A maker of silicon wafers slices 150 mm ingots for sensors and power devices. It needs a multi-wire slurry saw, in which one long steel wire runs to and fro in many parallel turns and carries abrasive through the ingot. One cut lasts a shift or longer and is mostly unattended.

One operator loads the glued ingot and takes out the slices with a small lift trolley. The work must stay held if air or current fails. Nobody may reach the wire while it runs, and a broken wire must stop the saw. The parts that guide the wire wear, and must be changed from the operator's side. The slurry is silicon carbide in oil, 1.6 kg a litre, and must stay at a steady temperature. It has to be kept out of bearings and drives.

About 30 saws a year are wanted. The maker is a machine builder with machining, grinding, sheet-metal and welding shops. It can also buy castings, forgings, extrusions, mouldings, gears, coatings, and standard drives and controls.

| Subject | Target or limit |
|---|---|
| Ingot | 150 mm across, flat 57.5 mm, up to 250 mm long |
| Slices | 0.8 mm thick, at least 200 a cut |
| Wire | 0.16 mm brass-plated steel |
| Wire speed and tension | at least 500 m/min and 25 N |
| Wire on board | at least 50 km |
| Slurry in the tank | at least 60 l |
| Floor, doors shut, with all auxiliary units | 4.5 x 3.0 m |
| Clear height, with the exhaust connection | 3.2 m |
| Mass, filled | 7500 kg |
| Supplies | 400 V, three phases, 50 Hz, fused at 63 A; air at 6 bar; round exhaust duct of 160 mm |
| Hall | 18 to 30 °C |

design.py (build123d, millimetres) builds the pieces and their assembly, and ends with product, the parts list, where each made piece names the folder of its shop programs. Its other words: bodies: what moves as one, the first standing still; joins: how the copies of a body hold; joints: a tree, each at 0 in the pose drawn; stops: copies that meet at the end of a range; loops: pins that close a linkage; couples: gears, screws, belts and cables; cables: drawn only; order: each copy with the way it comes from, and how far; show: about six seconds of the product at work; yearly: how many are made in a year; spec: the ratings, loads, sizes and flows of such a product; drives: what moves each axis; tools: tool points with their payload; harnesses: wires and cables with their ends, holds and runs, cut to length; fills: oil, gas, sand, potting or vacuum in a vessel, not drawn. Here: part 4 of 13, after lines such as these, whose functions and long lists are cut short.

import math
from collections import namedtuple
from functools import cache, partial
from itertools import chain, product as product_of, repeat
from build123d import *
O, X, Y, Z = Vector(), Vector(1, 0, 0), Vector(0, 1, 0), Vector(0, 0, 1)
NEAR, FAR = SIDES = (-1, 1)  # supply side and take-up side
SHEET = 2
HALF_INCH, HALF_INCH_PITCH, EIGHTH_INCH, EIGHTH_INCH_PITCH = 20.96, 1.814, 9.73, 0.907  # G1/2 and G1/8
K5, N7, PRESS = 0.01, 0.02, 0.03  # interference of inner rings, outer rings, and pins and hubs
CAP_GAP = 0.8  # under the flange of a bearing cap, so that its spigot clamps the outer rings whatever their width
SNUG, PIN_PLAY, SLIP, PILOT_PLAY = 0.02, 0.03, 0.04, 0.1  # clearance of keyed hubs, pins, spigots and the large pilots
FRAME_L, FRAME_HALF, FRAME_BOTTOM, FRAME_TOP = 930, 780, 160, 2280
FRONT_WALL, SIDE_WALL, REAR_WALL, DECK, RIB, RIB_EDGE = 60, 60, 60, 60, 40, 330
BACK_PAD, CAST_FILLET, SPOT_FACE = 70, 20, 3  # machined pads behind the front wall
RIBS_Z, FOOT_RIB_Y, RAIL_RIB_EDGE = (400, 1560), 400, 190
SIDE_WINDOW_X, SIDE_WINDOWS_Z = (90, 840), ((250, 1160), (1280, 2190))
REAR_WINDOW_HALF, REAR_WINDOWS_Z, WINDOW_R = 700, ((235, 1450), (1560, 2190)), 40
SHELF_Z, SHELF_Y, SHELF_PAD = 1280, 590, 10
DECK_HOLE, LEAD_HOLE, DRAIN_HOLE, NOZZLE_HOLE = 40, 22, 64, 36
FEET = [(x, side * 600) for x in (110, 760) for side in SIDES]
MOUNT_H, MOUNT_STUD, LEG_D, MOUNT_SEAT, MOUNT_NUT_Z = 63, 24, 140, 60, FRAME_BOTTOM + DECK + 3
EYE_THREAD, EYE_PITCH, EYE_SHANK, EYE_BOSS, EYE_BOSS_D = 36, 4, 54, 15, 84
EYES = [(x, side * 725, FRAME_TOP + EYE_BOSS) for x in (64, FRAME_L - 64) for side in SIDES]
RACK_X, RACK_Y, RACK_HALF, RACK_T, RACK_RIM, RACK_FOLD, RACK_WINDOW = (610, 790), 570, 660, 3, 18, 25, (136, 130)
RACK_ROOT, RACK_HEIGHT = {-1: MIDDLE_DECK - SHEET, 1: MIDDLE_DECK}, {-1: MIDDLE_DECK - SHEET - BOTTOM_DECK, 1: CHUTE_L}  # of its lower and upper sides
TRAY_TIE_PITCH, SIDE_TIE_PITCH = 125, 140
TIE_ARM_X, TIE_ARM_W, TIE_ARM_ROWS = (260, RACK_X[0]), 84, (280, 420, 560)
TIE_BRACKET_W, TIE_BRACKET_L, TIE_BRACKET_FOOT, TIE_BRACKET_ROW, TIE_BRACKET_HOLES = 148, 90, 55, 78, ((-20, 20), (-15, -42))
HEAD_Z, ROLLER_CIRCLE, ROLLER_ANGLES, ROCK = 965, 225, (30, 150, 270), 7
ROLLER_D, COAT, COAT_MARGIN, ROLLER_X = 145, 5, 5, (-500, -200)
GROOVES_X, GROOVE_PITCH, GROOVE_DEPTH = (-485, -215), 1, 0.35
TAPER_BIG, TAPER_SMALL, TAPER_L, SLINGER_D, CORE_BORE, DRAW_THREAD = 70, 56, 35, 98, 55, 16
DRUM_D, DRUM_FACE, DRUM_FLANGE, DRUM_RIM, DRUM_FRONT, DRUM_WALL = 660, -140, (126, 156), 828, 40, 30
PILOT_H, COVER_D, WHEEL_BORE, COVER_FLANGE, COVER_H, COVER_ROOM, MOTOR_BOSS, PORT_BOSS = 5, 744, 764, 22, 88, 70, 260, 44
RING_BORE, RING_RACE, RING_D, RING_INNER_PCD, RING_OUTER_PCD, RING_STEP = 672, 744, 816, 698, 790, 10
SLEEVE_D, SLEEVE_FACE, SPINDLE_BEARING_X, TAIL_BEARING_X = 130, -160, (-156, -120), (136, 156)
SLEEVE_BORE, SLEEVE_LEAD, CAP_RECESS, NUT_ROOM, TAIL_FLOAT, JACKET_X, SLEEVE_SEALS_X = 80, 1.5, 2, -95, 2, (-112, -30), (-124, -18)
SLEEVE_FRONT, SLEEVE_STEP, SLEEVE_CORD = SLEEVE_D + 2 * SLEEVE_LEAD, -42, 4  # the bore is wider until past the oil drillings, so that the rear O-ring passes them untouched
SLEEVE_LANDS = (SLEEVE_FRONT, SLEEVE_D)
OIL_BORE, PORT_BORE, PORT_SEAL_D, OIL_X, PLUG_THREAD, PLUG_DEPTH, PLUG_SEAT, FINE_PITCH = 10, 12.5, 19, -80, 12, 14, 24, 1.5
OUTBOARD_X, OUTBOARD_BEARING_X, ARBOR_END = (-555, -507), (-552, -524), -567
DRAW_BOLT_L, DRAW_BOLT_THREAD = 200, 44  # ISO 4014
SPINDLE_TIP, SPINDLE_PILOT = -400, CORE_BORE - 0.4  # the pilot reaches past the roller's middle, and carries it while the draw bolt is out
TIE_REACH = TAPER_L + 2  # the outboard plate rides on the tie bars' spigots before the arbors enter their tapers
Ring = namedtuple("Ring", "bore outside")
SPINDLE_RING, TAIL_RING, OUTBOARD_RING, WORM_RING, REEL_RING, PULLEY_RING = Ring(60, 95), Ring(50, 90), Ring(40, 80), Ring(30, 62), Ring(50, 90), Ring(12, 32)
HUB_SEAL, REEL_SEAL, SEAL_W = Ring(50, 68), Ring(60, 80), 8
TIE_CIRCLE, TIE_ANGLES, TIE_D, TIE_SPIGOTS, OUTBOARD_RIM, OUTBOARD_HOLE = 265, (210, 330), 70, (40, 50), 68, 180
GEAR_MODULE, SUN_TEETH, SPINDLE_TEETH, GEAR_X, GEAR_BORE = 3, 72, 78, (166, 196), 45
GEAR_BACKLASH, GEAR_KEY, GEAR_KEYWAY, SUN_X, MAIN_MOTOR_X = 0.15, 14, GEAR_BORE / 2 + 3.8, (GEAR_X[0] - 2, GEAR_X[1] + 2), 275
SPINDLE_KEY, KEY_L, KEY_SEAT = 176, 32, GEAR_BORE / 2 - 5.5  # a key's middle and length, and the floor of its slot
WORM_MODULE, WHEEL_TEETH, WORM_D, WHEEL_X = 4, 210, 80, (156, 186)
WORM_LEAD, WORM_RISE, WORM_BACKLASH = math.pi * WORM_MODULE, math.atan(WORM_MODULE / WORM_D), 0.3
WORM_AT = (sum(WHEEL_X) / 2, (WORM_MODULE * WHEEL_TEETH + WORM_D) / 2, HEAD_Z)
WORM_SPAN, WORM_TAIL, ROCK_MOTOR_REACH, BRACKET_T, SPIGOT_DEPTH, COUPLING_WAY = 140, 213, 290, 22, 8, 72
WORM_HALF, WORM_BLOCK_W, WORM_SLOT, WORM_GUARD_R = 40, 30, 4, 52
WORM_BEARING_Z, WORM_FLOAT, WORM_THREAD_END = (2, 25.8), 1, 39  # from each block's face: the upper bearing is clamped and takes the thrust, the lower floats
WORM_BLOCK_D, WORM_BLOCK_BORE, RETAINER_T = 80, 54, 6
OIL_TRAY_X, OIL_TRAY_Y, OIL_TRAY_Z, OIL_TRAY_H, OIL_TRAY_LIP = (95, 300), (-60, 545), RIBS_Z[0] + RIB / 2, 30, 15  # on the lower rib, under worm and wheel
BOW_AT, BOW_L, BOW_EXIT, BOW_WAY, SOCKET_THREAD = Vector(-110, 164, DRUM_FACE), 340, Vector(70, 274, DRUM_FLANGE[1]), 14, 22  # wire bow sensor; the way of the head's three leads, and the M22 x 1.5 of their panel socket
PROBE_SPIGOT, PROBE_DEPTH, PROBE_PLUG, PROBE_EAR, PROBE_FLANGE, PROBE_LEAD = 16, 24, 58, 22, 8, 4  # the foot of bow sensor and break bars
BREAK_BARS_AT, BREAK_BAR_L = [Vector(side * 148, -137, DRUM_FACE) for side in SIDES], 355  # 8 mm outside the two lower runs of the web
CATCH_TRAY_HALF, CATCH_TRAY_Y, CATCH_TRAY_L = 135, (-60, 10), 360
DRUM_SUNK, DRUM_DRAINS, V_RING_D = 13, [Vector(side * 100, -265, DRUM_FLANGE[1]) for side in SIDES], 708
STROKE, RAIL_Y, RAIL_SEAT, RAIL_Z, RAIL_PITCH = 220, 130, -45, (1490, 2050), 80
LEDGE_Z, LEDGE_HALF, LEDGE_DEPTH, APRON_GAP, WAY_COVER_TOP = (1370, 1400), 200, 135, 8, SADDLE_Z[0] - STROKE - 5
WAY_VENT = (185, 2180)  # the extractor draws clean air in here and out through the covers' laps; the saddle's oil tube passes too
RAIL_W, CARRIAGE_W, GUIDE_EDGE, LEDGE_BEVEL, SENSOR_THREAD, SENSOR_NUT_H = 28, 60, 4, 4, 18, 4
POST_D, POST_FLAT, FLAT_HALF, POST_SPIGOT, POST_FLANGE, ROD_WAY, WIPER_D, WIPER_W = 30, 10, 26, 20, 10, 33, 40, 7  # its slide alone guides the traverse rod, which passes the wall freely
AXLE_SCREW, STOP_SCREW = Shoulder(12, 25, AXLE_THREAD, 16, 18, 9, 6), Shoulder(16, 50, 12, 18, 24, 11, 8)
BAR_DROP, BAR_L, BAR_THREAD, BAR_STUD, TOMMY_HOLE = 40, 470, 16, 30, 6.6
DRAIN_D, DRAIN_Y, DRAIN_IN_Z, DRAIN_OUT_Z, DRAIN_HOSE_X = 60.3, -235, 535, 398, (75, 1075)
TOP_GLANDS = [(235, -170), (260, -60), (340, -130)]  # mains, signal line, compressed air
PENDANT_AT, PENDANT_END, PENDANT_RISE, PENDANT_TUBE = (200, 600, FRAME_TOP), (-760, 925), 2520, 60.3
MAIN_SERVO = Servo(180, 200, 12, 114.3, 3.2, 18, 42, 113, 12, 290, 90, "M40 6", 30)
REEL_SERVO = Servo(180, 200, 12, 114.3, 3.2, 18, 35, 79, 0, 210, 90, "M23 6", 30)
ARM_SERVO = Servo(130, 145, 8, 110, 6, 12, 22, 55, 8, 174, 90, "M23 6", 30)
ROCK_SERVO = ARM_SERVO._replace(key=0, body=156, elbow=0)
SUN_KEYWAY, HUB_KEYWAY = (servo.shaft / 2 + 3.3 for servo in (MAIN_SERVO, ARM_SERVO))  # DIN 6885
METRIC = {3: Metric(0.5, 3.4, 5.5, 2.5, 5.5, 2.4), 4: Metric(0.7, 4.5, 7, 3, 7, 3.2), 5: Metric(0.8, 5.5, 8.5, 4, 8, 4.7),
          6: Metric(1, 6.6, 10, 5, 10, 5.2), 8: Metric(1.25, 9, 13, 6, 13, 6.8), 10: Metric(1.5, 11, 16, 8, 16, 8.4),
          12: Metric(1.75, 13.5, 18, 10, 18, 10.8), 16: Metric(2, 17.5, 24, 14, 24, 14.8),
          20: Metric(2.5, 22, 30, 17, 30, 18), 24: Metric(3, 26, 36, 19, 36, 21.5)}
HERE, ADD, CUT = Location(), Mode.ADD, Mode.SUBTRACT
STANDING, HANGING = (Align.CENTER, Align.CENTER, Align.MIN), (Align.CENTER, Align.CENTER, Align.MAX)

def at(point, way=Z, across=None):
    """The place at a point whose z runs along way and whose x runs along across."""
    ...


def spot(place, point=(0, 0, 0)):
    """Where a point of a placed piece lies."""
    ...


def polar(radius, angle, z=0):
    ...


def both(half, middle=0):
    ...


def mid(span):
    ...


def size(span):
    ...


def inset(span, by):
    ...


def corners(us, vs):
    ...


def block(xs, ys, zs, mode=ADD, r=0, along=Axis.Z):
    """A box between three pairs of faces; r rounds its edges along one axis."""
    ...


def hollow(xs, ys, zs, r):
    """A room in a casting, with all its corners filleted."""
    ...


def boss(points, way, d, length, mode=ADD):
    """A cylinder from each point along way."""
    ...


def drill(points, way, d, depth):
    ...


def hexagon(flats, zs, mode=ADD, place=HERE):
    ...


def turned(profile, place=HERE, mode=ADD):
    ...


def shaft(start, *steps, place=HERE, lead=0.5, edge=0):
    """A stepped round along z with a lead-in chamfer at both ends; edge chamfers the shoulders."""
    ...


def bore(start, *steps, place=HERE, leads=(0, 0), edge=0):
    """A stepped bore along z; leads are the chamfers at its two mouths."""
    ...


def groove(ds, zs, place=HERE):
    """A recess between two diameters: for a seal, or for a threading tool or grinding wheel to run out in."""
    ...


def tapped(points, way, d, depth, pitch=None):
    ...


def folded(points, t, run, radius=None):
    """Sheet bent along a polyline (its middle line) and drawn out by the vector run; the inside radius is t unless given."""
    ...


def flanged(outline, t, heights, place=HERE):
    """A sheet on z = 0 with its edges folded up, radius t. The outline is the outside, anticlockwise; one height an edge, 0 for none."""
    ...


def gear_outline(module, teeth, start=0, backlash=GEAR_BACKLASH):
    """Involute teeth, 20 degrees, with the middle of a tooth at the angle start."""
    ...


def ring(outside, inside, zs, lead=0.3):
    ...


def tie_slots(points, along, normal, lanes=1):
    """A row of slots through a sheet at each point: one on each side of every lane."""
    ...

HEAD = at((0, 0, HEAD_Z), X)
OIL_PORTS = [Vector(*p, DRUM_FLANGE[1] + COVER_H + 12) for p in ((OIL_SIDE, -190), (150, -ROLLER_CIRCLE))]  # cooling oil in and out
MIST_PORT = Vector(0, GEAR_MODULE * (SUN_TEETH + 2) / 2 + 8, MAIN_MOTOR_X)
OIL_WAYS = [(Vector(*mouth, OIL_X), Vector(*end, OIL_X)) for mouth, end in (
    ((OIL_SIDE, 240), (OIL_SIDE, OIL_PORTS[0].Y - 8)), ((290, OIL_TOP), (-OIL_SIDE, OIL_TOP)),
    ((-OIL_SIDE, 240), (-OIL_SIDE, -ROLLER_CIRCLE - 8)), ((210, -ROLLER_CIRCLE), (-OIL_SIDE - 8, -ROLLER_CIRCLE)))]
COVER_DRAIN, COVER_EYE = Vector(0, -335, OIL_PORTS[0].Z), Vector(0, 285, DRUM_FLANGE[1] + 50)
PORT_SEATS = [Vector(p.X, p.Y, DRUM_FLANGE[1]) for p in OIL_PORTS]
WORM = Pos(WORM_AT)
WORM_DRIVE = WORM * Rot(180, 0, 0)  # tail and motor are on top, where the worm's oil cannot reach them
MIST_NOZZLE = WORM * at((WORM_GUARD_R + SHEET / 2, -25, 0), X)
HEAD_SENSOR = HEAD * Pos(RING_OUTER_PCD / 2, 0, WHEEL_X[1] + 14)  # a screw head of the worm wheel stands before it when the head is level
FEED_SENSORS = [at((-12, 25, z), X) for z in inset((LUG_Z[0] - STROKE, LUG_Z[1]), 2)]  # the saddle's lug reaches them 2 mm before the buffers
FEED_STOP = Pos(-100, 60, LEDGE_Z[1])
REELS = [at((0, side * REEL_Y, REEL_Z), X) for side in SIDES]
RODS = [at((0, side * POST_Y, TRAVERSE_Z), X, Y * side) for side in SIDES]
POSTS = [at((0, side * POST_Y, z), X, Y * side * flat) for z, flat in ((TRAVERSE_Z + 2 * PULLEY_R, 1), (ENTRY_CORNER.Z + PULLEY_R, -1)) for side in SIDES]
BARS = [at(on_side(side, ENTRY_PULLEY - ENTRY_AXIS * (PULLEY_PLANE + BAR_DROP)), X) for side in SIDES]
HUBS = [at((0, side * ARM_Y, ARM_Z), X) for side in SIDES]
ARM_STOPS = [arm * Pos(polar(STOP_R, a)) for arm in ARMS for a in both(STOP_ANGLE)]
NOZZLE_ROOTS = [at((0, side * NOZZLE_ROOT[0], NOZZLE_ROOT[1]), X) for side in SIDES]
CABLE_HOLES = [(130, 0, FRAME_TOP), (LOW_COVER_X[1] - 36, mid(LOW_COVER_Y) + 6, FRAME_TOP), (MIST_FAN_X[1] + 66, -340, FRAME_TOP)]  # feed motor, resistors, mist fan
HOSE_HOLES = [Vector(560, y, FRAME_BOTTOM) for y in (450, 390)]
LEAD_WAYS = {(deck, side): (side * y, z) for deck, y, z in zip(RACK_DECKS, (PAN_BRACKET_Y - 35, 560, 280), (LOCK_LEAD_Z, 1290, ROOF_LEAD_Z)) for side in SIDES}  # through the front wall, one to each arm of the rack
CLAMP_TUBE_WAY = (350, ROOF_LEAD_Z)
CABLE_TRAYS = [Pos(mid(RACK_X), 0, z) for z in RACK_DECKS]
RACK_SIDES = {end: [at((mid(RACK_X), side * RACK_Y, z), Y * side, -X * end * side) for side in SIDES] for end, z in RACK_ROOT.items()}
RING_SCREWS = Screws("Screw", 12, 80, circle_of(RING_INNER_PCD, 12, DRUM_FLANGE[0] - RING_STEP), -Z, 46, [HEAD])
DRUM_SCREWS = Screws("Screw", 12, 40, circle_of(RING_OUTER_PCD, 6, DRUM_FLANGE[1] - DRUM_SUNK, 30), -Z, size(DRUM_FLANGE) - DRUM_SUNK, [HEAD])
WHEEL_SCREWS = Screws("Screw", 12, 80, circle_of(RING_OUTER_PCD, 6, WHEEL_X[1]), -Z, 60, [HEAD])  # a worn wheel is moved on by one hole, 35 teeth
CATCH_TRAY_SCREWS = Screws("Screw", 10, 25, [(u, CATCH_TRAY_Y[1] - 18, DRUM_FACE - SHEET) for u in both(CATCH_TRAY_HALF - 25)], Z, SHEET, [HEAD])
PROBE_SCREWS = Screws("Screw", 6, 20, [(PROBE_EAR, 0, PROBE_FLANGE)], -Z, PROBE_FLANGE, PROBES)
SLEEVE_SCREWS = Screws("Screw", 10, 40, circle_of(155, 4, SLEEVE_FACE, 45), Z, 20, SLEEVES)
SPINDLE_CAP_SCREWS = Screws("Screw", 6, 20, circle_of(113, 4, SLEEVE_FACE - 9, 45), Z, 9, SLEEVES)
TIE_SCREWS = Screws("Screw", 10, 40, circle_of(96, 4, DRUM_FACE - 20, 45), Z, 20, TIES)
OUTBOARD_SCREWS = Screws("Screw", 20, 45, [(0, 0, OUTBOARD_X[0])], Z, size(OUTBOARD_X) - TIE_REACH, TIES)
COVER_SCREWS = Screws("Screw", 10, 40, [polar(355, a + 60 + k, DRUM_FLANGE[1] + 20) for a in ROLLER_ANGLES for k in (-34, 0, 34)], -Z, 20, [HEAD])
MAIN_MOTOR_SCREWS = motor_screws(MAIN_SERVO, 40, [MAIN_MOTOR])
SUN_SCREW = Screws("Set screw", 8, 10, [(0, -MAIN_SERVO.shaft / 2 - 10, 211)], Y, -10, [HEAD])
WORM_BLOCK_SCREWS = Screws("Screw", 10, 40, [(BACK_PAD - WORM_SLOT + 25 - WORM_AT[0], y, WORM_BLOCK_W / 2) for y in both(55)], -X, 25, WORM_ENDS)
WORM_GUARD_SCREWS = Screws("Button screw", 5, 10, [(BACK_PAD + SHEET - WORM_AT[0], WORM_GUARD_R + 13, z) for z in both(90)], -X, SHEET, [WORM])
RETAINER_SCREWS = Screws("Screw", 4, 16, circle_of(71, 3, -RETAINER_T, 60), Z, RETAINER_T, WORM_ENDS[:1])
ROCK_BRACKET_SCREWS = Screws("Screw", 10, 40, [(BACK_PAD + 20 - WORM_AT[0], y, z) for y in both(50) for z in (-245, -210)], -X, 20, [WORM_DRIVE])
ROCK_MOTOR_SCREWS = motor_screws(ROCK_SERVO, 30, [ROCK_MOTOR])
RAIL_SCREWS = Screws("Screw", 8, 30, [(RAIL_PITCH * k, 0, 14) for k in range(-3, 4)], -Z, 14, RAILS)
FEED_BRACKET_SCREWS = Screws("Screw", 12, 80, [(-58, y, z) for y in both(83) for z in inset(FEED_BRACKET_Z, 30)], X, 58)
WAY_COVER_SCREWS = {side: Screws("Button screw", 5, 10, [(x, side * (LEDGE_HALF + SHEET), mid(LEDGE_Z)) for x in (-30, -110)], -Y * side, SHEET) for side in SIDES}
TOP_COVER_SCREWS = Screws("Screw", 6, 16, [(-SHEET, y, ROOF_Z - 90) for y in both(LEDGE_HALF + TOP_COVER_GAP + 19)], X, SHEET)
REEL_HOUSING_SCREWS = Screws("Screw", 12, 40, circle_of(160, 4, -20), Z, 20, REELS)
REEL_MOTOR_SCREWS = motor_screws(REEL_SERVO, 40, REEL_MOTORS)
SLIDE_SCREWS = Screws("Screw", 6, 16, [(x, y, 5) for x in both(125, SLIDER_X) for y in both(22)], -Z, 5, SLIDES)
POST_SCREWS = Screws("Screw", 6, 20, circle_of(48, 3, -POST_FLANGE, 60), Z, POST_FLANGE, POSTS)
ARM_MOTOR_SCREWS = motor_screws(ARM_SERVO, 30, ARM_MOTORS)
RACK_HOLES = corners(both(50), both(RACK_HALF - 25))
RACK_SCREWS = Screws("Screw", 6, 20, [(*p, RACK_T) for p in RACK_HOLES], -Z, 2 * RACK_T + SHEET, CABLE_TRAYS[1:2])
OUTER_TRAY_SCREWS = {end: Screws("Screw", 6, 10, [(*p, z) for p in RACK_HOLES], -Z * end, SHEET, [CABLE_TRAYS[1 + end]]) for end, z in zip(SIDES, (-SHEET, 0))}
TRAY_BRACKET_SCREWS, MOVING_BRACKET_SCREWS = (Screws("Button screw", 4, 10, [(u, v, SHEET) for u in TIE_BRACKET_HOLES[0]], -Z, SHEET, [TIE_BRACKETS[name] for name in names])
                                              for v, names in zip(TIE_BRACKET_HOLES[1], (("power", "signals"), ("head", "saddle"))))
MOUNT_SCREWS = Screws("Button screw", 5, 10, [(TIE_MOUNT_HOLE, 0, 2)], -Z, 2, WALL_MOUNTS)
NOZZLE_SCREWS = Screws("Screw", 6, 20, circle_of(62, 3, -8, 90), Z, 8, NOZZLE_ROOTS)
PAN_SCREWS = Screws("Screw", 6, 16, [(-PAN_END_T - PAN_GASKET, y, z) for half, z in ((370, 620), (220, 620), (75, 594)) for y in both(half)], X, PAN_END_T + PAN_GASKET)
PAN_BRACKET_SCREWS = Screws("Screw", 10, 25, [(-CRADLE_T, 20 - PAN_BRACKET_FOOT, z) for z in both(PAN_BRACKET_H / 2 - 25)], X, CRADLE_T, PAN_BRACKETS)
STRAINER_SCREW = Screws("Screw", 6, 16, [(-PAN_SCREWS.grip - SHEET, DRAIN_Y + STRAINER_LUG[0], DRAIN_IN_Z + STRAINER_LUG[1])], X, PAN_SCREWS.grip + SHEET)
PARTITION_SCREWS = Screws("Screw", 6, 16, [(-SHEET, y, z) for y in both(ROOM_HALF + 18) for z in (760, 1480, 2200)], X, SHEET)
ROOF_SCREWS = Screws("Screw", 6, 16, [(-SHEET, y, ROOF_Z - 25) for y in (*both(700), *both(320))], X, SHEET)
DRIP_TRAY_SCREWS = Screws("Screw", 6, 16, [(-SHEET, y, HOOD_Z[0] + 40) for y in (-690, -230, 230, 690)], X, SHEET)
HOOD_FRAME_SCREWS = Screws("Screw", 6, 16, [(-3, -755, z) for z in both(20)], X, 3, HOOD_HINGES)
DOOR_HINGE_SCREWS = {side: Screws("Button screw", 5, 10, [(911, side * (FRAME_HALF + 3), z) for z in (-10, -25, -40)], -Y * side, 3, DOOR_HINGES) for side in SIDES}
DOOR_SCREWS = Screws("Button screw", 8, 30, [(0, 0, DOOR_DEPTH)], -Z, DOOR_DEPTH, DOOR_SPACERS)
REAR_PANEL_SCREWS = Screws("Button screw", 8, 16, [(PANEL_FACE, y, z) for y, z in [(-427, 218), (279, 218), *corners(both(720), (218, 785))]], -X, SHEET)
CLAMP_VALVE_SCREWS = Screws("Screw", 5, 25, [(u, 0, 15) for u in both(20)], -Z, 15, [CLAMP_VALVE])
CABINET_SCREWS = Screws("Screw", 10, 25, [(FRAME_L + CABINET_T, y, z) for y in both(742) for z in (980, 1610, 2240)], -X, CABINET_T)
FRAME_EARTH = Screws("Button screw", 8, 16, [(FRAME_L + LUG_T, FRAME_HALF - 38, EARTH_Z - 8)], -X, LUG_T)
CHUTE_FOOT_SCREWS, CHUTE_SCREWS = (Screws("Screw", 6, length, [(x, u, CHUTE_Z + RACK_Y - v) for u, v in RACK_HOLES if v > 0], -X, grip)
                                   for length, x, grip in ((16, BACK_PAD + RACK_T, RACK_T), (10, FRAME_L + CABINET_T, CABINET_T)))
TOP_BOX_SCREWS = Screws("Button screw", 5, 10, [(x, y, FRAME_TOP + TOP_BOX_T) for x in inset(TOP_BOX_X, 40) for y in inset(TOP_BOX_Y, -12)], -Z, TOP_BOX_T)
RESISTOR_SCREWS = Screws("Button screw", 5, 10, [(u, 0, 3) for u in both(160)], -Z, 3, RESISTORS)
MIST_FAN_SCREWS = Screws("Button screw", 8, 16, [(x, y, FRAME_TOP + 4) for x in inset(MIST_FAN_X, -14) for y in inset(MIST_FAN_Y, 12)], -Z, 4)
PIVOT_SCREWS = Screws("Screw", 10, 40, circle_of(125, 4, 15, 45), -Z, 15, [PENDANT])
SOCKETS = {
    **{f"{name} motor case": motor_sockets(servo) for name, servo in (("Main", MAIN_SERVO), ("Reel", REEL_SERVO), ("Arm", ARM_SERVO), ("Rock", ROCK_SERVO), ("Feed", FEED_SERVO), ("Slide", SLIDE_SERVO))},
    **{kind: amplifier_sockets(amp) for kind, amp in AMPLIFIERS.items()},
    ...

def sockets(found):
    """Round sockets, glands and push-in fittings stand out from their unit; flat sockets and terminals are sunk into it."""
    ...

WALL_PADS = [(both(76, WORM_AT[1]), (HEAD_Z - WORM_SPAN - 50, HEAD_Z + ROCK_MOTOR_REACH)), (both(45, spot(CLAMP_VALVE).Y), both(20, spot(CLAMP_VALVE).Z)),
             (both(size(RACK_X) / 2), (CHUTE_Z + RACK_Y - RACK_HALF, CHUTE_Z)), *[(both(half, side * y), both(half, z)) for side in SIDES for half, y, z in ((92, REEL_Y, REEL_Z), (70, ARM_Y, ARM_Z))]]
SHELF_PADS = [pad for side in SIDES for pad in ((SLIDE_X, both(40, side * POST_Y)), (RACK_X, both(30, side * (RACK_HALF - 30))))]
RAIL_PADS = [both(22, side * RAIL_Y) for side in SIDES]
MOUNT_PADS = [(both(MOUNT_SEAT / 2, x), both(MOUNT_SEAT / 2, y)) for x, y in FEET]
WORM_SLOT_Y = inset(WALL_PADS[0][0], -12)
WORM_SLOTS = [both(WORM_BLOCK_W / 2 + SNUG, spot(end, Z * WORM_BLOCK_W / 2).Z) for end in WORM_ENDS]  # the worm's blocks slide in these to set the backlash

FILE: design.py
FRAME_SCREWS = [RING_SCREWS, WORM_BLOCK_SCREWS, WORM_GUARD_SCREWS, ROCK_BRACKET_SCREWS, RAIL_SCREWS, FEED_BRACKET_SCREWS, REEL_HOUSING_SCREWS, REEL_MOTOR_SCREWS,
                SLIDE_SCREWS, POST_SCREWS, ARM_MOTOR_SCREWS, FRAME_EARTH, RACK_SCREWS, CHUTE_FOOT_SCREWS, MOUNT_SCREWS, NOZZLE_SCREWS, PAN_SCREWS, PAN_BRACKET_SCREWS, STRAINER_SCREW, PARTITION_SCREWS, ROOF_SCREWS,
                DRIP_TRAY_SCREWS, HOOD_FRAME_SCREWS, *DOOR_HINGE_SCREWS.values(), DOOR_SCREWS, REAR_PANEL_SCREWS, CLAMP_VALVE_SCREWS,
                CABINET_SCREWS, TOP_BOX_SCREWS, RESISTOR_SCREWS, MIST_FAN_SCREWS, PIVOT_SCREWS, *WAY_COVER_SCREWS.values(), TOP_COVER_SCREWS]
DRUM_SEAL, DRUM_SEAL_W, DRUM_WAY = Ring(DRUM_D, DRUM_D + 40), 18, DRUM_D + 4


def bays(span, ribs):
    """The rooms that ribs leave in a span."""
    edges = [span[0], *[edge for rib in ribs for edge in both(RIB / 2, rib)], span[1]]
    return list(zip(edges[::2], edges[1::2]))


def frame_casting():
    inner_x, inner_y, inner_z = (FRONT_WALL, FRAME_L - REAR_WALL), both(FRAME_HALF - SIDE_WALL), inset((FRAME_BOTTOM, FRAME_TOP), DECK)
    (low, middle, high), shelf = bays(inner_z, RIBS_Z), [SHELF_Z - SHELF_PAD - RIB / 2]
    with BuildPart() as frame:
        block((0, FRAME_L), both(FRAME_HALF), (FRAME_BOTTOM, FRAME_TOP))
        # The drive room, with ribs behind the front wall and a shelf along each side
        for ys, zs in (*product_of(bays(inner_y, both(FOOT_RIB_Y)), [low]), *product_of([inner_y], bays(middle, shelf)), (both(SHELF_Y), middle),
                       *product_of(bays(inner_y, both(RAIL_Y)), [high])):
            hollow(inner_x, ys, zs, CAST_FILLET)
        for zs in bays(inner_z, shelf):
            hollow((RIB_EDGE, inner_x[1]), inner_y, zs, CAST_FILLET)
        hollow((RAIL_RIB_EDGE, inner_x[1]), inner_y, high, CAST_FILLET)
        for side, zs in product_of(SIDES, SIDE_WINDOWS_Z):
            block(SIDE_WINDOW_X, (side * inner_y[1], side * FRAME_HALF), zs, CUT, WINDOW_R, Axis.Y)
        for zs in REAR_WINDOWS_Z:
            block((inner_x[1] - CAST_FILLET, FRAME_L), both(REAR_WINDOW_HALF), zs, CUT, WINDOW_R, Axis.X)
        boss([(*foot, MOUNT_H) for foot in FEET], Z, LEG_D, FRAME_BOTTOM - MOUNT_H)
        boss(EYES, -Z, EYE_BOSS_D, EYE_BOSS + DECK + 25)
        shaft(FRONT_WALL, (RING_RACE, BACK_PAD), (RING_BORE - PILOT_PLAY, BACK_PAD + PILOT_H), place=HEAD, lead=0)  # seat and pilot of the slewing ring
        for ys, zs in WALL_PADS:
            block((FRONT_WALL, BACK_PAD), ys, zs)
        for xs, ys in SHELF_PADS:
            block(xs, ys, (SHELF_Z - SHELF_PAD, SHELF_Z))
        for xs, ys in MOUNT_PADS:
            block(xs, ys, (FRAME_BOTTOM, MOUNT_NUT_Z))
        block((OIL_TRAY_X[1] + 5, RIB_EDGE - 5), inset(OIL_TRAY_Y, 150), (OIL_TRAY_Z, OIL_TRAY_Z + OIL_TRAY_LIP), r=6)  # keeps the oil tray on its rib
        for ys in RAIL_PADS:
            block((RAIL_SEAT, 0), ys, RAIL_Z)
        block((RAIL_SEAT - GUIDE_EDGE, 0), (RAIL_PADS[0][0], -RAIL_Y - RAIL_W / 2), RAIL_Z)  # the near rail lies against this edge
        block((-LEDGE_DEPTH, 0), both(LEDGE_HALF), LEDGE_Z)
        chamfer(frame.edges().filter_by(Axis.Z).group_by(Axis.X)[0], LEDGE_BEVEL)
        bore(0, (DRUM_WAY, BACK_PAD + PILOT_H), place=HEAD)
    return frame.part


def make_frame():
    with BuildPart() as frame:
        add(frame_casting())
        # Front wall
        bore(0, (DRUM_SEAL.outside, DRUM_SEAL_W), place=HEAD)
        drill([spot(p) for p in REELS], X, REEL_SERVO.spigot, BACK_PAD)
        for hub, rod in zip(HUBS, RODS):
            bore(0, (HUB_SEAL.outside, SEAL_W), (54, BACK_PAD - SPIGOT_DEPTH), (ARM_SERVO.spigot, BACK_PAD), place=hub)
            bore(0, (WIPER_D, WIPER_W), (ROD_WAY, FRONT_WALL), place=rod)
        tapped([spot(p) for p in BARS], X, BAR_THREAD, BAR_STUD + 5)
        drill([spot(p) for p in POSTS], X, POST_SPIGOT, PILOT_H + 1)
        tapped([spot(p) for p in ARM_STOPS], X, STOP_SCREW.thread, STOP_SCREW.reach + 4)
        drill([spot(p) for p in NOZZLE_ROOTS], X, NOZZLE_HOLE, FRONT_WALL)
        drill([spot(p) for p in FEED_SENSORS], X, SENSOR_THREAD, 80)
        drill([(0, *p) for p in (*LEAD_WAYS.values(), CLAMP_TUBE_WAY, WAY_VENT)], X, LEAD_HOLE, FRONT_WALL)
        drill([(0, DRAIN_Y, DRAIN_IN_Z)], X, DRAIN_HOLE, FRONT_WALL)
        for zs in WORM_SLOTS:
            block((BACK_PAD - WORM_SLOT, BACK_PAD), WORM_SLOT_Y, zs, CUT, 10, Axis.X)
        # Top and bottom: eyes, studs, glands, cable and hose ways
        tapped(EYES, -Z, EYE_THREAD, EYE_SHANK + 8, EYE_PITCH)
        drill([(*foot, 0) for foot in FEET], Z, METRIC[MOUNT_STUD].hole, MOUNT_NUT_Z)
        drill([PENDANT_AT, *CABLE_HOLES, *[(*p, FRAME_TOP) for p in TOP_GLANDS]], -Z, DECK_HOLE, DECK)
        drill(HOSE_HOLES, Z, DECK_HOLE, DECK)
        drill([spot(FEED_STOP)], -Z, 10, size(LEDGE_Z))
        add([hole for screws in FRAME_SCREWS for hole in screws.blind_threads(HERE)], clean=False, mode=CUT)
    return frame.part


def make_cable_tray():
    """Three of these bridge the drive room. The edges are folded down, so that cables cross them on a round; the windows let those of the rack's sides through."""
    half, (width, length) = size(RACK_X) / 2, RACK_WINDOW
    with BuildPart() as tray:
        flanged(corners(both(half), both(RACK_HALF)), SHEET, (0, RACK_FOLD) * 2, Rot(180, 0, 0))
        for side, end in product_of(SIDES, SIDES):
            block((end * (half - 3 * SHEET), end * half), (side * (RACK_Y - 5), side * RACK_HALF), (-RACK_FOLD, 0), CUT)
        for side in SIDES:
            block(both(width / 2), (side * (RACK_Y - length), side * (RACK_Y + RACK_T)), both(SHEET), CUT, 8)
        tie_slots([Y * TRAY_TIE_PITCH * k for k in range(-3, 4)], Y, Z, 4)
        drill(RACK_HOLES, -Z, RACK_SCREWS.metric.hole, SHEET)
        TRAY_BRACKET_SCREWS.tap(CABLE_TRAYS[1])
    return tray.part


def cable_chute(end):
    """A side of the rack: it hangs from the frame's shelf (-1) or stands on it (1), and carries a tray on its other foot. Cables lie on its back, away from the cut edges."""
    height, foot = RACK_HEIGHT[end], RACK_HALF - RACK_Y
    with BuildPart() as side:
        flanged(corners(both(size(RACK_X) / 2), (0, height)), RACK_T, (foot, RACK_RIM) * 2)
        tie_slots([Y * v for v in range(SIDE_TIE_PITCH, height - 100, SIDE_TIE_PITCH)], Y, Z, 4)
        RACK_SCREWS.clear(RACK_SIDES[end][0])
        OUTER_TRAY_SCREWS[end].tap(RACK_SIDES[end][0])
    return side.part


def make_long_cable_chute():
    return cable_chute(-1)


def make_cable_chute():
    return cable_chute(1)


def make_tie_arm():
    """Reaches from a tray toward a hole in the front wall."""
    with BuildPart() as arm:
        flanged(corners(TIE_ARM_X, both(TIE_ARM_W / 2)), SHEET, (RACK_FOLD, 0) * 2, Rot(180, 0, 0))
        tie_slots([X * x for x in TIE_ARM_ROWS], X, Z, 2)
    return arm.part


def make_tie_bracket():
    """Its foot lies on z = 0, and cables run along z on the face y = 0."""
    u = -TIE_BRACKET_W / 2
    with BuildPart() as bracket:
        folded([(u, -TIE_BRACKET_FOOT, SHEET / 2), (u, -SHEET / 2, SHEET / 2), (u, -SHEET / 2, TIE_BRACKET_L)], SHEET, X * TIE_BRACKET_W)
        fillet(bracket.edges().filter_by(Axis.Y).group_by(Axis.Z)[-1], 5)
        tie_slots([Z * TIE_BRACKET_ROW], Z, Y, 4)
        drill(corners(*TIE_BRACKET_HOLES), Z, TRAY_BRACKET_SCREWS.metric.hole, SHEET)
    return bracket.part


def make_machine_mount():
    with BuildPart() as mount:
        shaft(0, (200, 30), (200, 120, MOUNT_H), (MOUNT_STUD, 250), lead=2)
    return mount.part


def make_eye_bolt():  # DIN 580 M36
    with BuildPart() as eye:
        shaft(-EYE_SHANK, (EYE_THREAD, 0), (75, 18), (75, 60, 26), lead=2)
        with Locations(at((0, 0, 65), Y)):
            Torus(49, 14)
    return eye.part


# ---------------------------------------------------------------- Rocking head

def make_slewing_inner_ring():
    with BuildPart() as race:
        add(ring(RING_RACE - 0.2, RING_BORE, (BACK_PAD, DRUM_FLANGE[0] - RING_STEP), 1))
        RING_SCREWS.clear()
    return race.part


def make_slewing_outer_ring():
    with BuildPart() as race:
        add(ring(RING_D, RING_RACE + 0.2, (BACK_PAD + RING_STEP, DRUM_FLANGE[0]), 1))
        DRUM_SCREWS.tap()
        WHEEL_SCREWS.tap()
        sockets(SOCKETS["Slewing outer ring"])
    return race.part


def drum_outline():
    """With pilots for the slewing ring in front of the flange, and for worm wheel and gear cover behind it."""
    face, back = DRUM_FLANGE
    return [(0, DRUM_FACE), (DRUM_D - 6, DRUM_FACE), (DRUM_D, DRUM_FACE + 8), (DRUM_D, face + 4), (RING_RACE, face + 4), (RING_RACE, face),
            (RING_D + PILOT_PLAY, face), (RING_D + PILOT_PLAY, face - PILOT_H), (DRUM_RIM, face - PILOT_H), (DRUM_RIM, back), (WHEEL_BORE - PILOT_PLAY, back),
            (WHEEL_BORE - PILOT_PLAY, back + PILOT_H), (COVER_D + 2, back + PILOT_H), (COVER_D, back + PILOT_H - 1), (COVER_D, back), (0, back)]


def drum_room():
    """The hollow round the spindle bosses, the ribs and the column of the oil ways, and the core holes, which also take the sling."""
    floor, roof = DRUM_FACE + DRUM_FRONT, DRUM_FLANGE[0]
    with BuildPart() as room:
        with BuildSketch(Plane.XY.offset(floor)) as plan:
            Circle(DRUM_D / 2 - DRUM_WALL)
            with Locations(*[polar(ROLLER_CIRCLE, a) for a in ROLLER_ANGLES]):
                Circle(SLEEVE_D / 2 + 25, mode=CUT)
            with Locations((mid([p.X for p in PORT_SEATS]), mid([p.Y for p in PORT_SEATS]))):
                Circle(55, mode=CUT)
            fillet([v for v in plan.vertices() if math.hypot(v.X, v.Y) > DRUM_D / 2 - DRUM_WALL - 0.1 and abs(v.Y) > 1], 12)
        extrude(amount=roof - floor)
        fillet([edge for face in room.faces().filter_by(Plane.XY) for edge in face.edges()], 10)
        for mouth, end in OIL_WAYS:
            with Locations(at(mouth - Z * 10, end - mouth, Z)):
                Box(60, 36, (end - mouth).length + 14, align=STANDING, mode=CUT)
        boss([(0, 0, roof)], Z, 200, 60)
        boss([polar(185, a + 60, roof) for a in ROLLER_ANGLES], Z, 100, 60)
    return room.part

def make_drum():
    with BuildPart() as drum:
        turned(drum_outline())
        add(drum_room(), mode=CUT)
        for a in ROLLER_ANGLES:
            bore(DRUM_FACE, (SLEEVE_FRONT, SLEEVE_STEP), (*SLEEVE_LANDS, SLEEVE_STEP + SLEEVE_LEAD), (SLEEVE_D, DRUM_FLANGE[1]), place=Pos(polar(ROLLER_CIRCLE, a)), leads=(SLEEVE_LEAD, 0))
        drill([polar(TIE_CIRCLE, a, DRUM_FACE) for a in TIE_ANGLES], Z, TIE_SPIGOTS[1], 10)
        for mouth, end in OIL_WAYS:
            drill([mouth], mouth - end, PLUG_SEAT, 50)
            drill([mouth], end - mouth, OIL_BORE, (end - mouth).length)
            tapped([mouth], end - mouth, PLUG_THREAD, PLUG_DEPTH, FINE_PITCH)
        drill(PORT_SEATS, -Z, PORT_BORE, DRUM_FLANGE[1] - OIL_X + 8)
        drill([BOW_AT, *BREAK_BARS_AT], Z, PROBE_SPIGOT, DRUM_FRONT + 10)
        PROBE_SCREWS.tap_blind(HEAD)
        drill([BOW_EXIT, *DRUM_DRAINS], -Z, BOW_WAY, size(DRUM_FLANGE) + 10)  # gear oil runs back from the hollow to the cover's drain
        SLEEVE_SCREWS.tap_blind(HEAD)
        TIE_SCREWS.tap_blind(HEAD)
        CATCH_TRAY_SCREWS.tap_blind()
        COVER_SCREWS.tap(through=size(DRUM_FLANGE))
        DRUM_SCREWS.clear(sunk=DRUM_SUNK)
        WHEEL_SCREWS.clear()
    return drum.part


def make_v_ring():
    """Rocks with the drum. Its lip lies on the frame's wall and sheds the slurry outside the shaft seal; the room between the two is packed with grease."""
    with BuildPart() as seal:
        turned([(DRUM_D, -30), (DRUM_D + 18, -30), (DRUM_D + 22, -17), (DRUM_D + 10, -15), (V_RING_D, -2), (V_RING_D, 0.3), (V_RING_D - 5, 0.3), (DRUM_D, -12)])
    return seal.part


def make_catch_tray():
    """Lies inside the wire loop under the ingot, and keeps slices that drop from the lowest roller. It is emptied through the outboard plate."""
    floor = at((0, CATCH_TRAY_Y[0], DRUM_FACE - CATCH_TRAY_L / 2), Y)
    with BuildPart() as tray:  # corners welded
        flanged(corners(both(CATCH_TRAY_HALF), both(CATCH_TRAY_L / 2)), SHEET, size(CATCH_TRAY_Y), floor)
        with BuildSketch(Plane(floor)):
            with GridLocations(30, 105, 8, 3):
                SlotOverall(85, 5, rotation=90)  # across the slices
        extrude(amount=SHEET, mode=CUT)
        CATCH_TRAY_SCREWS.clear()
    return tray.part


def probe_foot():
    """A sealed spigot, an ear whose screw sets the angle, and an M8 plug. The plug comes out through the spigot's hole on the slack of its lead, so a rod is changed from the front."""
    shaft(-PROBE_PLUG, (10, -PROBE_DEPTH), (PROBE_SPIGOT - SLIP, 1))
    with BuildSketch() as ear:
        Circle(10)
        SlotCenterPoint((PROBE_EAR / 2, 0), (PROBE_EAR, 0), 16)
    extrude(ear.sketch, PROBE_FLANGE)
    PROBE_SCREWS.clear()


def make_break_bar():
    """An insulated rod at 24 V. The loose end of a broken wire earths it, which stops the saw."""
    with BuildPart() as bar:
        shaft(0, (16, 40), (8, BREAK_BAR_L), lead=1)
        probe_foot()
    return bar.part


def make_worm_wheel():
    twist = 360 * size(WHEEL_X) / (math.pi * WORM_D * WHEEL_TEETH)  # the teeth lean by the worm's lead angle, and are hobbed straight through without a throat
    ends = [Pos(0, 0, x) * gear_outline(WORM_MODULE, WHEEL_TEETH, 180 / WHEEL_TEETH + turn, WORM_BACKLASH) for x, turn in zip(WHEEL_X, both(twist / 2))]
    with BuildPart() as wheel:
        add(Solid.make_loft(ends, ruled=True))
        bore(WHEEL_X[0], (WHEEL_BORE, WHEEL_X[1]), leads=(1, 1))
        WHEEL_SCREWS.clear()
    return wheel.part


def make_worm():
    tip, root, flank = WORM_D / 2 + WORM_MODULE, WORM_D / 2 - 1.25 * WORM_MODULE, math.tan(math.radians(20))
    gap = [(r, 0, hand * (WORM_LEAD / 4 + (r - WORM_D / 2) * flank)) for r, hand in ((root, -1), (tip + 1, -1), (tip + 1, 1), (root, 1))]
    flute = Solid.sweep(Face(Wire.make_polygon(gap)), Edge.make_helix(WORM_LEAD, WORM_LEAD, WORM_D / 2), is_frenet=True)
    seat, (shoulder, reach), nut = WORM_RING.bore + K5, (WORM_SPAN + z for z in WORM_BEARING_Z), -WORM_SPAN - WORM_BEARING_Z[1]
    with BuildPart() as worm:
        shaft(-WORM_TAIL, (ROCK_SERVO.shaft, -WORM_SPAN - WORM_THREAD_END), (WORM_RING.bore, nut), (seat, -shoulder),
              (38, -WORM_HALF), (2 * tip, WORM_HALF), (38, shoulder - WORM_FLOAT), (seat, reach - WORM_FLOAT), place=Rot(0, 0, 37), lead=1, edge=1)
        fillet(worm.edges().filter_by(GeomType.CIRCLE).filter_by(lambda edge: edge.radius < 20 and abs(edge.arc_center.Z) < WORM_HALF + 1), 3)
        for turn in range(-4, 4):
            add(Pos(0, 0, (turn - 0.25) * WORM_LEAD) * flute, mode=CUT)
        for z in (-shoulder - 2, shoulder - WORM_FLOAT):
            groove((seat - 0.6, seat + 1), (z, z + 2))
        groove((27.7, seat + 1), (nut - 1, nut + 2))
    return worm.part


def make_worm_block():
    base = BACK_PAD - WORM_SLOT - WORM_AT[0]
    foot = base + WORM_BLOCK_SCREWS.grip
    with BuildPart() as housing:
        with BuildSketch() as outline:
            Polygon((base, -68), (foot, -68), (foot, -40), (0, -40), (0, 40), (foot, 40), (foot, 68), (base, 68), align=None)
            fillet(outline.vertices().group_by(Axis.X)[1].sort_by(Axis.Y)[1:3], 6.5)
            Circle(WORM_BLOCK_D / 2)
        extrude(amount=WORM_BLOCK_W)
        bore(0, (WORM_RING.outside, WORM_BEARING_Z[1]), (WORM_BLOCK_BORE, WORM_BLOCK_W), leads=(0.5, 0))
        RETAINER_SCREWS.tap_blind()
        WORM_BLOCK_SCREWS.clear()
    return housing.part


def make_worm_retainer():
    with BuildPart() as retainer:
        shaft(-RETAINER_T, (WORM_BLOCK_D, -CAP_GAP), (WORM_RING.outside - 0.1, WORM_BEARING_Z[0]), edge=0.5)
        bore(-RETAINER_T, (WORM_BLOCK_BORE, WORM_BEARING_Z[0]), leads=(0.5, 0.5))
        RETAINER_SCREWS.clear()
    return retainer.part


def make_worm_guard():
    foot, z = BACK_PAD + SHEET / 2 - WORM_AT[0], 1 - WORM_SPAN
    with BuildPart() as guard:
        folded([(foot, WORM_GUARD_R + 21, z), (foot, WORM_GUARD_R, z), (WORM_GUARD_R, WORM_GUARD_R, z), (WORM_GUARD_R, -85, z)], SHEET, -Z * 2 * z)
        drill([spot(WORM.inverse() * HEAD_SENSOR)], X, SENSOR_THREAD + 0.5, WORM_GUARD_R)
        drill([spot(WORM.inverse() * MIST_NOZZLE)], -X, 5, SHEET)
        WORM_GUARD_SCREWS.clear()
    return guard.part


def make_mist_nozzle():
    with BuildPart() as nozzle:
        shaft(-4, (5, 0), (10, 18))
        hexagon(10.5, (0, 6))
        bore(-4, (2, 6), (6, 18))
    return nozzle.part


def make_oil_tray():
    """Takes the spent oil that drips from worm and wheel. It is lifted out through the far lower door to be emptied."""
    with BuildPart() as tray:  # corners welded
        flanged(corners(OIL_TRAY_X, OIL_TRAY_Y), SHEET, OIL_TRAY_H, Pos(0, 0, OIL_TRAY_Z))
    return tray.part


def make_rock_motor_bracket():
    wall = BACK_PAD - WORM_AT[0]
    with BuildPart() as bracket:
        block((wall, 68), both(68), (-ROCK_MOTOR_REACH, BRACKET_T - ROCK_MOTOR_REACH))
        block((wall, wall + 20), both(68), (-ROCK_MOTOR_REACH, 95 - ROCK_MOTOR_REACH))
        bore(-ROCK_MOTOR_REACH, (ROCK_SERVO.spigot + SLIP, SPIGOT_DEPTH - ROCK_MOTOR_REACH), (COUPLING_WAY, BRACKET_T - ROCK_MOTOR_REACH), leads=(1, 0))
        ROCK_BRACKET_SCREWS.clear()
        ROCK_MOTOR_SCREWS.tap(WORM_DRIVE, through=BRACKET_T)
    return bracket.part


def make_spindle_sleeve():
    with BuildPart() as sleeve:
        shaft(SLEEVE_FACE, (176, DRUM_FACE), (SLEEVE_FRONT - SNUG, mid(JACKET_X)), (SLEEVE_D - SNUG, DRUM_FLANGE[1]), lead=1.5, edge=0.5)
        groove((SLEEVE_FRONT - 1, SLEEVE_FRONT), (DRUM_FACE, DRUM_FACE + 4))
        groove((SLEEVE_D - 8, SLEEVE_FRONT), JACKET_X)  # the cooling oil's jacket
        for d, x in zip(SLEEVE_LANDS, SLEEVE_SEALS_X):
            groove((d - 1.6 * SLEEVE_CORD, d), both(2.75, x))  # O-rings 126 x 4 and 123 x 4
        bore(SLEEVE_FACE, (SPINDLE_RING.outside, SPINDLE_BEARING_X[1]), (86, NUT_ROOM), (SLEEVE_BORE, TAIL_BEARING_X[0] - TAIL_FLOAT), (TAIL_RING.outside, DRUM_FLANGE[1]), leads=(1, 1))
        SLEEVE_SCREWS.clear()
        SPINDLE_CAP_SCREWS.tap_blind()
    return sleeve.part


def make_spindle_cap():
    """Gap seal. The oil mist's air comes from the gear room through both bearings and blows out here; what gets in drains from the groove."""
    with BuildPart() as cap:
        shaft(SLEEVE_FACE - 16, (128, SLEEVE_FACE - CAP_GAP), (SPINDLE_RING.outside - 0.1, SPINDLE_BEARING_X[0]), edge=0.5)
        bore(SLEEVE_FACE - 16, (71, SLEEVE_FACE - CAP_RECESS), (86, SPINDLE_BEARING_X[0]), leads=(0.5, 0.5))
        groove((70, 78), both(3, SLEEVE_FACE - 9))
        drill([(0, -38, SLEEVE_FACE - 9)], -Y, 4, 30)
        SPINDLE_CAP_SCREWS.clear(sunk=7)
    return cap.part


def make_key(middle=0):
    with BuildPart() as key:
        with BuildSketch(Plane((KEY_SEAT, 0, middle), x_dir=Z, z_dir=X)):
            SlotOverall(KEY_L, GEAR_KEY)
        extrude(amount=9)
    return key.part


def taper_reach(d):
    """How far from its large end a roller's taper has that diameter."""
    return TAPER_L * (TAPER_BIG - d) / (TAPER_BIG - TAPER_SMALL)


def make_spindle():
    nose, (front, back), gear = ROLLER_X[1], SPINDLE_BEARING_X, GEAR_X[1] - 0.5
    pilot = nose - taper_reach(SPINDLE_PILOT)
    with BuildPart() as spindle:
        shaft(SPINDLE_TIP, (SPINDLE_PILOT, pilot), (SPINDLE_PILOT, TAPER_BIG, nose), (TAPER_BIG, nose + 3),
              (SLINGER_D, SLEEVE_FACE - 16.5), (70, front), (SPINDLE_RING.bore + K5, back),
              (SPINDLE_RING.bore, back + 18), (56, TAIL_BEARING_X[0]), (TAIL_RING.bore + K5, TAIL_BEARING_X[1] - 0.5), (GEAR_BORE - SNUG, gear), (40, GEAR_X[1] + 16), lead=1, edge=1)
        for d, zs in ((SPINDLE_PILOT, (pilot - 3, pilot)), (TAPER_BIG, (nose, nose + 3)), (SPINDLE_RING.bore, (front, front + 3)), (TAIL_RING.bore, (TAIL_BEARING_X[0], TAIL_BEARING_X[0] + 3))):
            groove((d - 0.6, d + 0.4), zs)
        groove((57, 61), (back - 3, back + 1))
        groove((37.7, 40.4), (gear, gear + 3))
        tapped([Z * SPINDLE_TIP], Z, DRAW_THREAD, 36)
        add(make_key(SPINDLE_KEY), mode=CUT)
    return spindle.part


def make_spindle_gear():
    with BuildPart() as gear:
        extrude(Pos(0, 0, GEAR_X[0]) * Face(gear_outline(GEAR_MODULE, SPINDLE_TEETH, 180 / SPINDLE_TEETH)), size(GEAR_X), dir=Z)
        boss([(0, 0, TAIL_BEARING_X[1])], Z, 62, GEAR_X[0] - TAIL_BEARING_X[1])
        bore(TAIL_BEARING_X[1], (GEAR_BORE, GEAR_X[1]), leads=(1, 1))
        block((0, GEAR_KEYWAY), both(GEAR_KEY / 2), (TAIL_BEARING_X[1], GEAR_X[1]), CUT)
    return gear.part


def make_sun_gear():
    with BuildPart() as gear:
        extrude(Pos(0, 0, SUN_X[0]) * Face(gear_outline(GEAR_MODULE, SUN_TEETH)), size(SUN_X), dir=Z)
        shaft(SUN_X[0], (80, SUN_X[1] + 45), lead=1)
        bore(SUN_X[0], (MAIN_SERVO.shaft + SNUG, SUN_X[1] + 45), leads=(1, 1))
        block(both(MAIN_SERVO.key / 2), (0, SUN_KEYWAY), (SUN_X[0], MAIN_MOTOR_X), CUT)
        SUN_SCREW.tap()
    return gear.part


def cover_casting():
    seat = DRUM_FLANGE[1]
    with BuildPart() as cover:
        with BuildSketch(Plane.XY.offset(seat)):
            RegularPolygon(ROLLER_CIRCLE, 3, rotation=ROLLER_ANGLES[0])
            offset(amount=143)
        extrude(amount=COVER_H)
        fillet(cover.edges().group_by(Axis.Z)[-1], 15)
        boss([(0, 0, seat)], Z, MOTOR_BOSS, MAIN_MOTOR_X - seat)
        fillet(cover.edges(Select.LAST).filter_by(GeomType.CIRCLE).sort_by(Axis.Z)[0], 10)
        shaft(seat, (COVER_D - PILOT_PLAY, seat + COVER_FLANGE), lead=0)
        boss([COVER_DRAIN], -Z, PORT_BOSS, OIL_PORTS[0].Z - seat)
        boss([COVER_EYE], -Y, 36, 35)
        with BuildPart(mode=CUT) as room:
            with BuildSketch(Plane.XY.offset(seat)):
                RegularPolygon(ROLLER_CIRCLE, 3, rotation=ROLLER_ANGLES[0])
                offset(amount=130)
            extrude(amount=COVER_ROOM)
            fillet(room.edges().group_by(Axis.Z)[-1], 8)
        boss(PORT_SEATS, Z, PORT_BOSS, OIL_PORTS[0].Z - seat)  # these lead the cooling oil past the gear room
        bore(seat, (MAIN_SERVO.spigot + SLIP, MAIN_MOTOR_X))
    return cover.part


def make_gear_cover():
    """Its joint face is set on the drum with flange sealant."""
    with BuildPart() as cover:
        add(cover_casting())
        tapped(OIL_PORTS, -Z, HALF_INCH, 18, HALF_INCH_PITCH)
        for seat in PORT_SEATS:
            bore(0, (PORT_SEAL_D, 1.9), (PORT_BORE, COVER_H), place=Pos(seat))  # O-ring 14 x 2.5
        drill([COVER_DRAIN], -Z, PLUG_THREAD, 32)
        bore(0, (EIGHTH_INCH, 12), (8.8, MAIN_MOTOR_X - DRUM_FLANGE[1] - COVER_ROOM), place=at(MIST_PORT, -Z))
        drill([BOW_EXIT], Z, SOCKET_THREAD, COVER_FLANGE)
        tapped([COVER_EYE], -Y, 12, 24)  # for an eye bolt
        COVER_SCREWS.clear(sunk=2)
        MAIN_MOTOR_SCREWS.tap_blind(HEAD)
    return cover.part


def make_oil_nipple():  # G1/2, with the swivel nut and the swaged sleeve of its hose
    with BuildPart() as nipple:
        shaft(-14, (HALF_INCH, 0), (19, 30), (29, 62))
        for zs in ((0, 8), (12, 27)):
            hexagon(27, zs)
        bore(-14, (13, 40), (24, 62))
    return nipple.part


def make_mist_lance():  # G1/8
    """Its jet stands 5 mm from the sun gear's teeth, which carry the oil into all three meshes."""
    jet = mid(GEAR_X) - MIST_PORT.Z
    with BuildPart() as lance:
        shaft(jet - 4, (6, -8), (EIGHTH_INCH, 0), (11, 22))
        hexagon(13, (0, 6))
        bore(jet - 1.5, (3, 6), (6, 22))
        drill([Z * jet], -Y, 2, 3)
    return lance.part


def make_bow_sensor():
    """Lies under the web beside the ingot, and looks up at it through its flat. The feed slows down as the wire bows toward it."""
    with BuildPart() as sensor:
        shaft(PROBE_FLANGE - 1, (20, BOW_L), lead=1)
        block(both(10), (-10, -8.5), (BOW_L - 160, BOW_L - 60), CUT)
        probe_foot()
    return sensor.part


def make_roller_core():
    front, back = ROLLER_X
    with BuildPart() as core:
        shaft(front, (ROLLER_D - 2 * COAT, back), lead=1)
        reach = taper_reach(CORE_BORE)
        bore(front, (TAPER_BIG, CORE_BORE, front + reach), (CORE_BORE, back - reach), (CORE_BORE, TAPER_BIG, back))
    return core.part


def make_roller_coat():
    front, back = inset(ROLLER_X, COAT_MARGIN)
    grooves = [corner for x in range(GROOVES_X[0], GROOVES_X[1] + 1, GROOVE_PITCH)  # 90 degree vees
               for corner in ((ROLLER_D, x - GROOVE_DEPTH), (ROLLER_D - 2 * GROOVE_DEPTH, x), (ROLLER_D, x + GROOVE_DEPTH))]
    with BuildPart() as coat:
        turned([(ROLLER_D - 2 * COAT, front), (ROLLER_D, front), *grooves, (ROLLER_D, back), (ROLLER_D - 2 * COAT, back)])
    return coat.part


def make_arbor():
    nose, (front, back) = ROLLER_X[0], OUTBOARD_BEARING_X
    with BuildPart() as arbor:
        shaft(ARBOR_END, (OUTBOARD_RING.bore, front), (OUTBOARD_RING.bore + K5, back), (HUB_SEAL.bore, OUTBOARD_X[1] + 1), (SLINGER_D, nose - 2), (TAPER_BIG, nose),
              (TAPER_BIG, TAPER_SMALL + 0.4, nose + TAPER_L - 1), lead=1, edge=1)
        groove((37.7, 41), (front - 1, front + 2))
        for d, z in ((OUTBOARD_RING.bore, back), (TAPER_BIG, nose)):
            groove((d - 0.6, d + 0.4), (z - 2, z))
        bore(ARBOR_END, (DRAW_THREAD + 1, nose + TAPER_L))
    return arbor.part


def make_draw_bolt():
    """Draws arbor, roller core and spindle together on their tapers."""
    with BuildPart() as bolt:
        shaft(ARBOR_END - 1, (DRAW_THREAD, ARBOR_END + DRAW_BOLT_L), lead=1)
        hexagon(METRIC[DRAW_THREAD].flats, (ARBOR_END - 10, ARBOR_END))
    return bolt.part


def make_tie_bar():
    with BuildPart() as bar:
        shaft(OUTBOARD_X[1] - TIE_REACH, (TIE_SPIGOTS[0] - SLIP, OUTBOARD_X[1]), (TIE_D, DRUM_FACE - 20), (118, DRUM_FACE), (TIE_SPIGOTS[1] - SLIP, DRUM_FACE + 8), lead=1, edge=1)
        fillet(bar.edges().filter_by(GeomType.CIRCLE).filter_by(lambda edge: abs(edge.radius - TIE_D / 2) < 0.1).sort_by(Axis.Z)[-1], 4)
        for d, z in zip(TIE_SPIGOTS, (OUTBOARD_X[1] - 3, DRUM_FACE)):
            groove((d - 0.6, d), (z, z + 3))
        TIE_SCREWS.clear()
        OUTBOARD_SCREWS.tap_blind()
    return bar.part
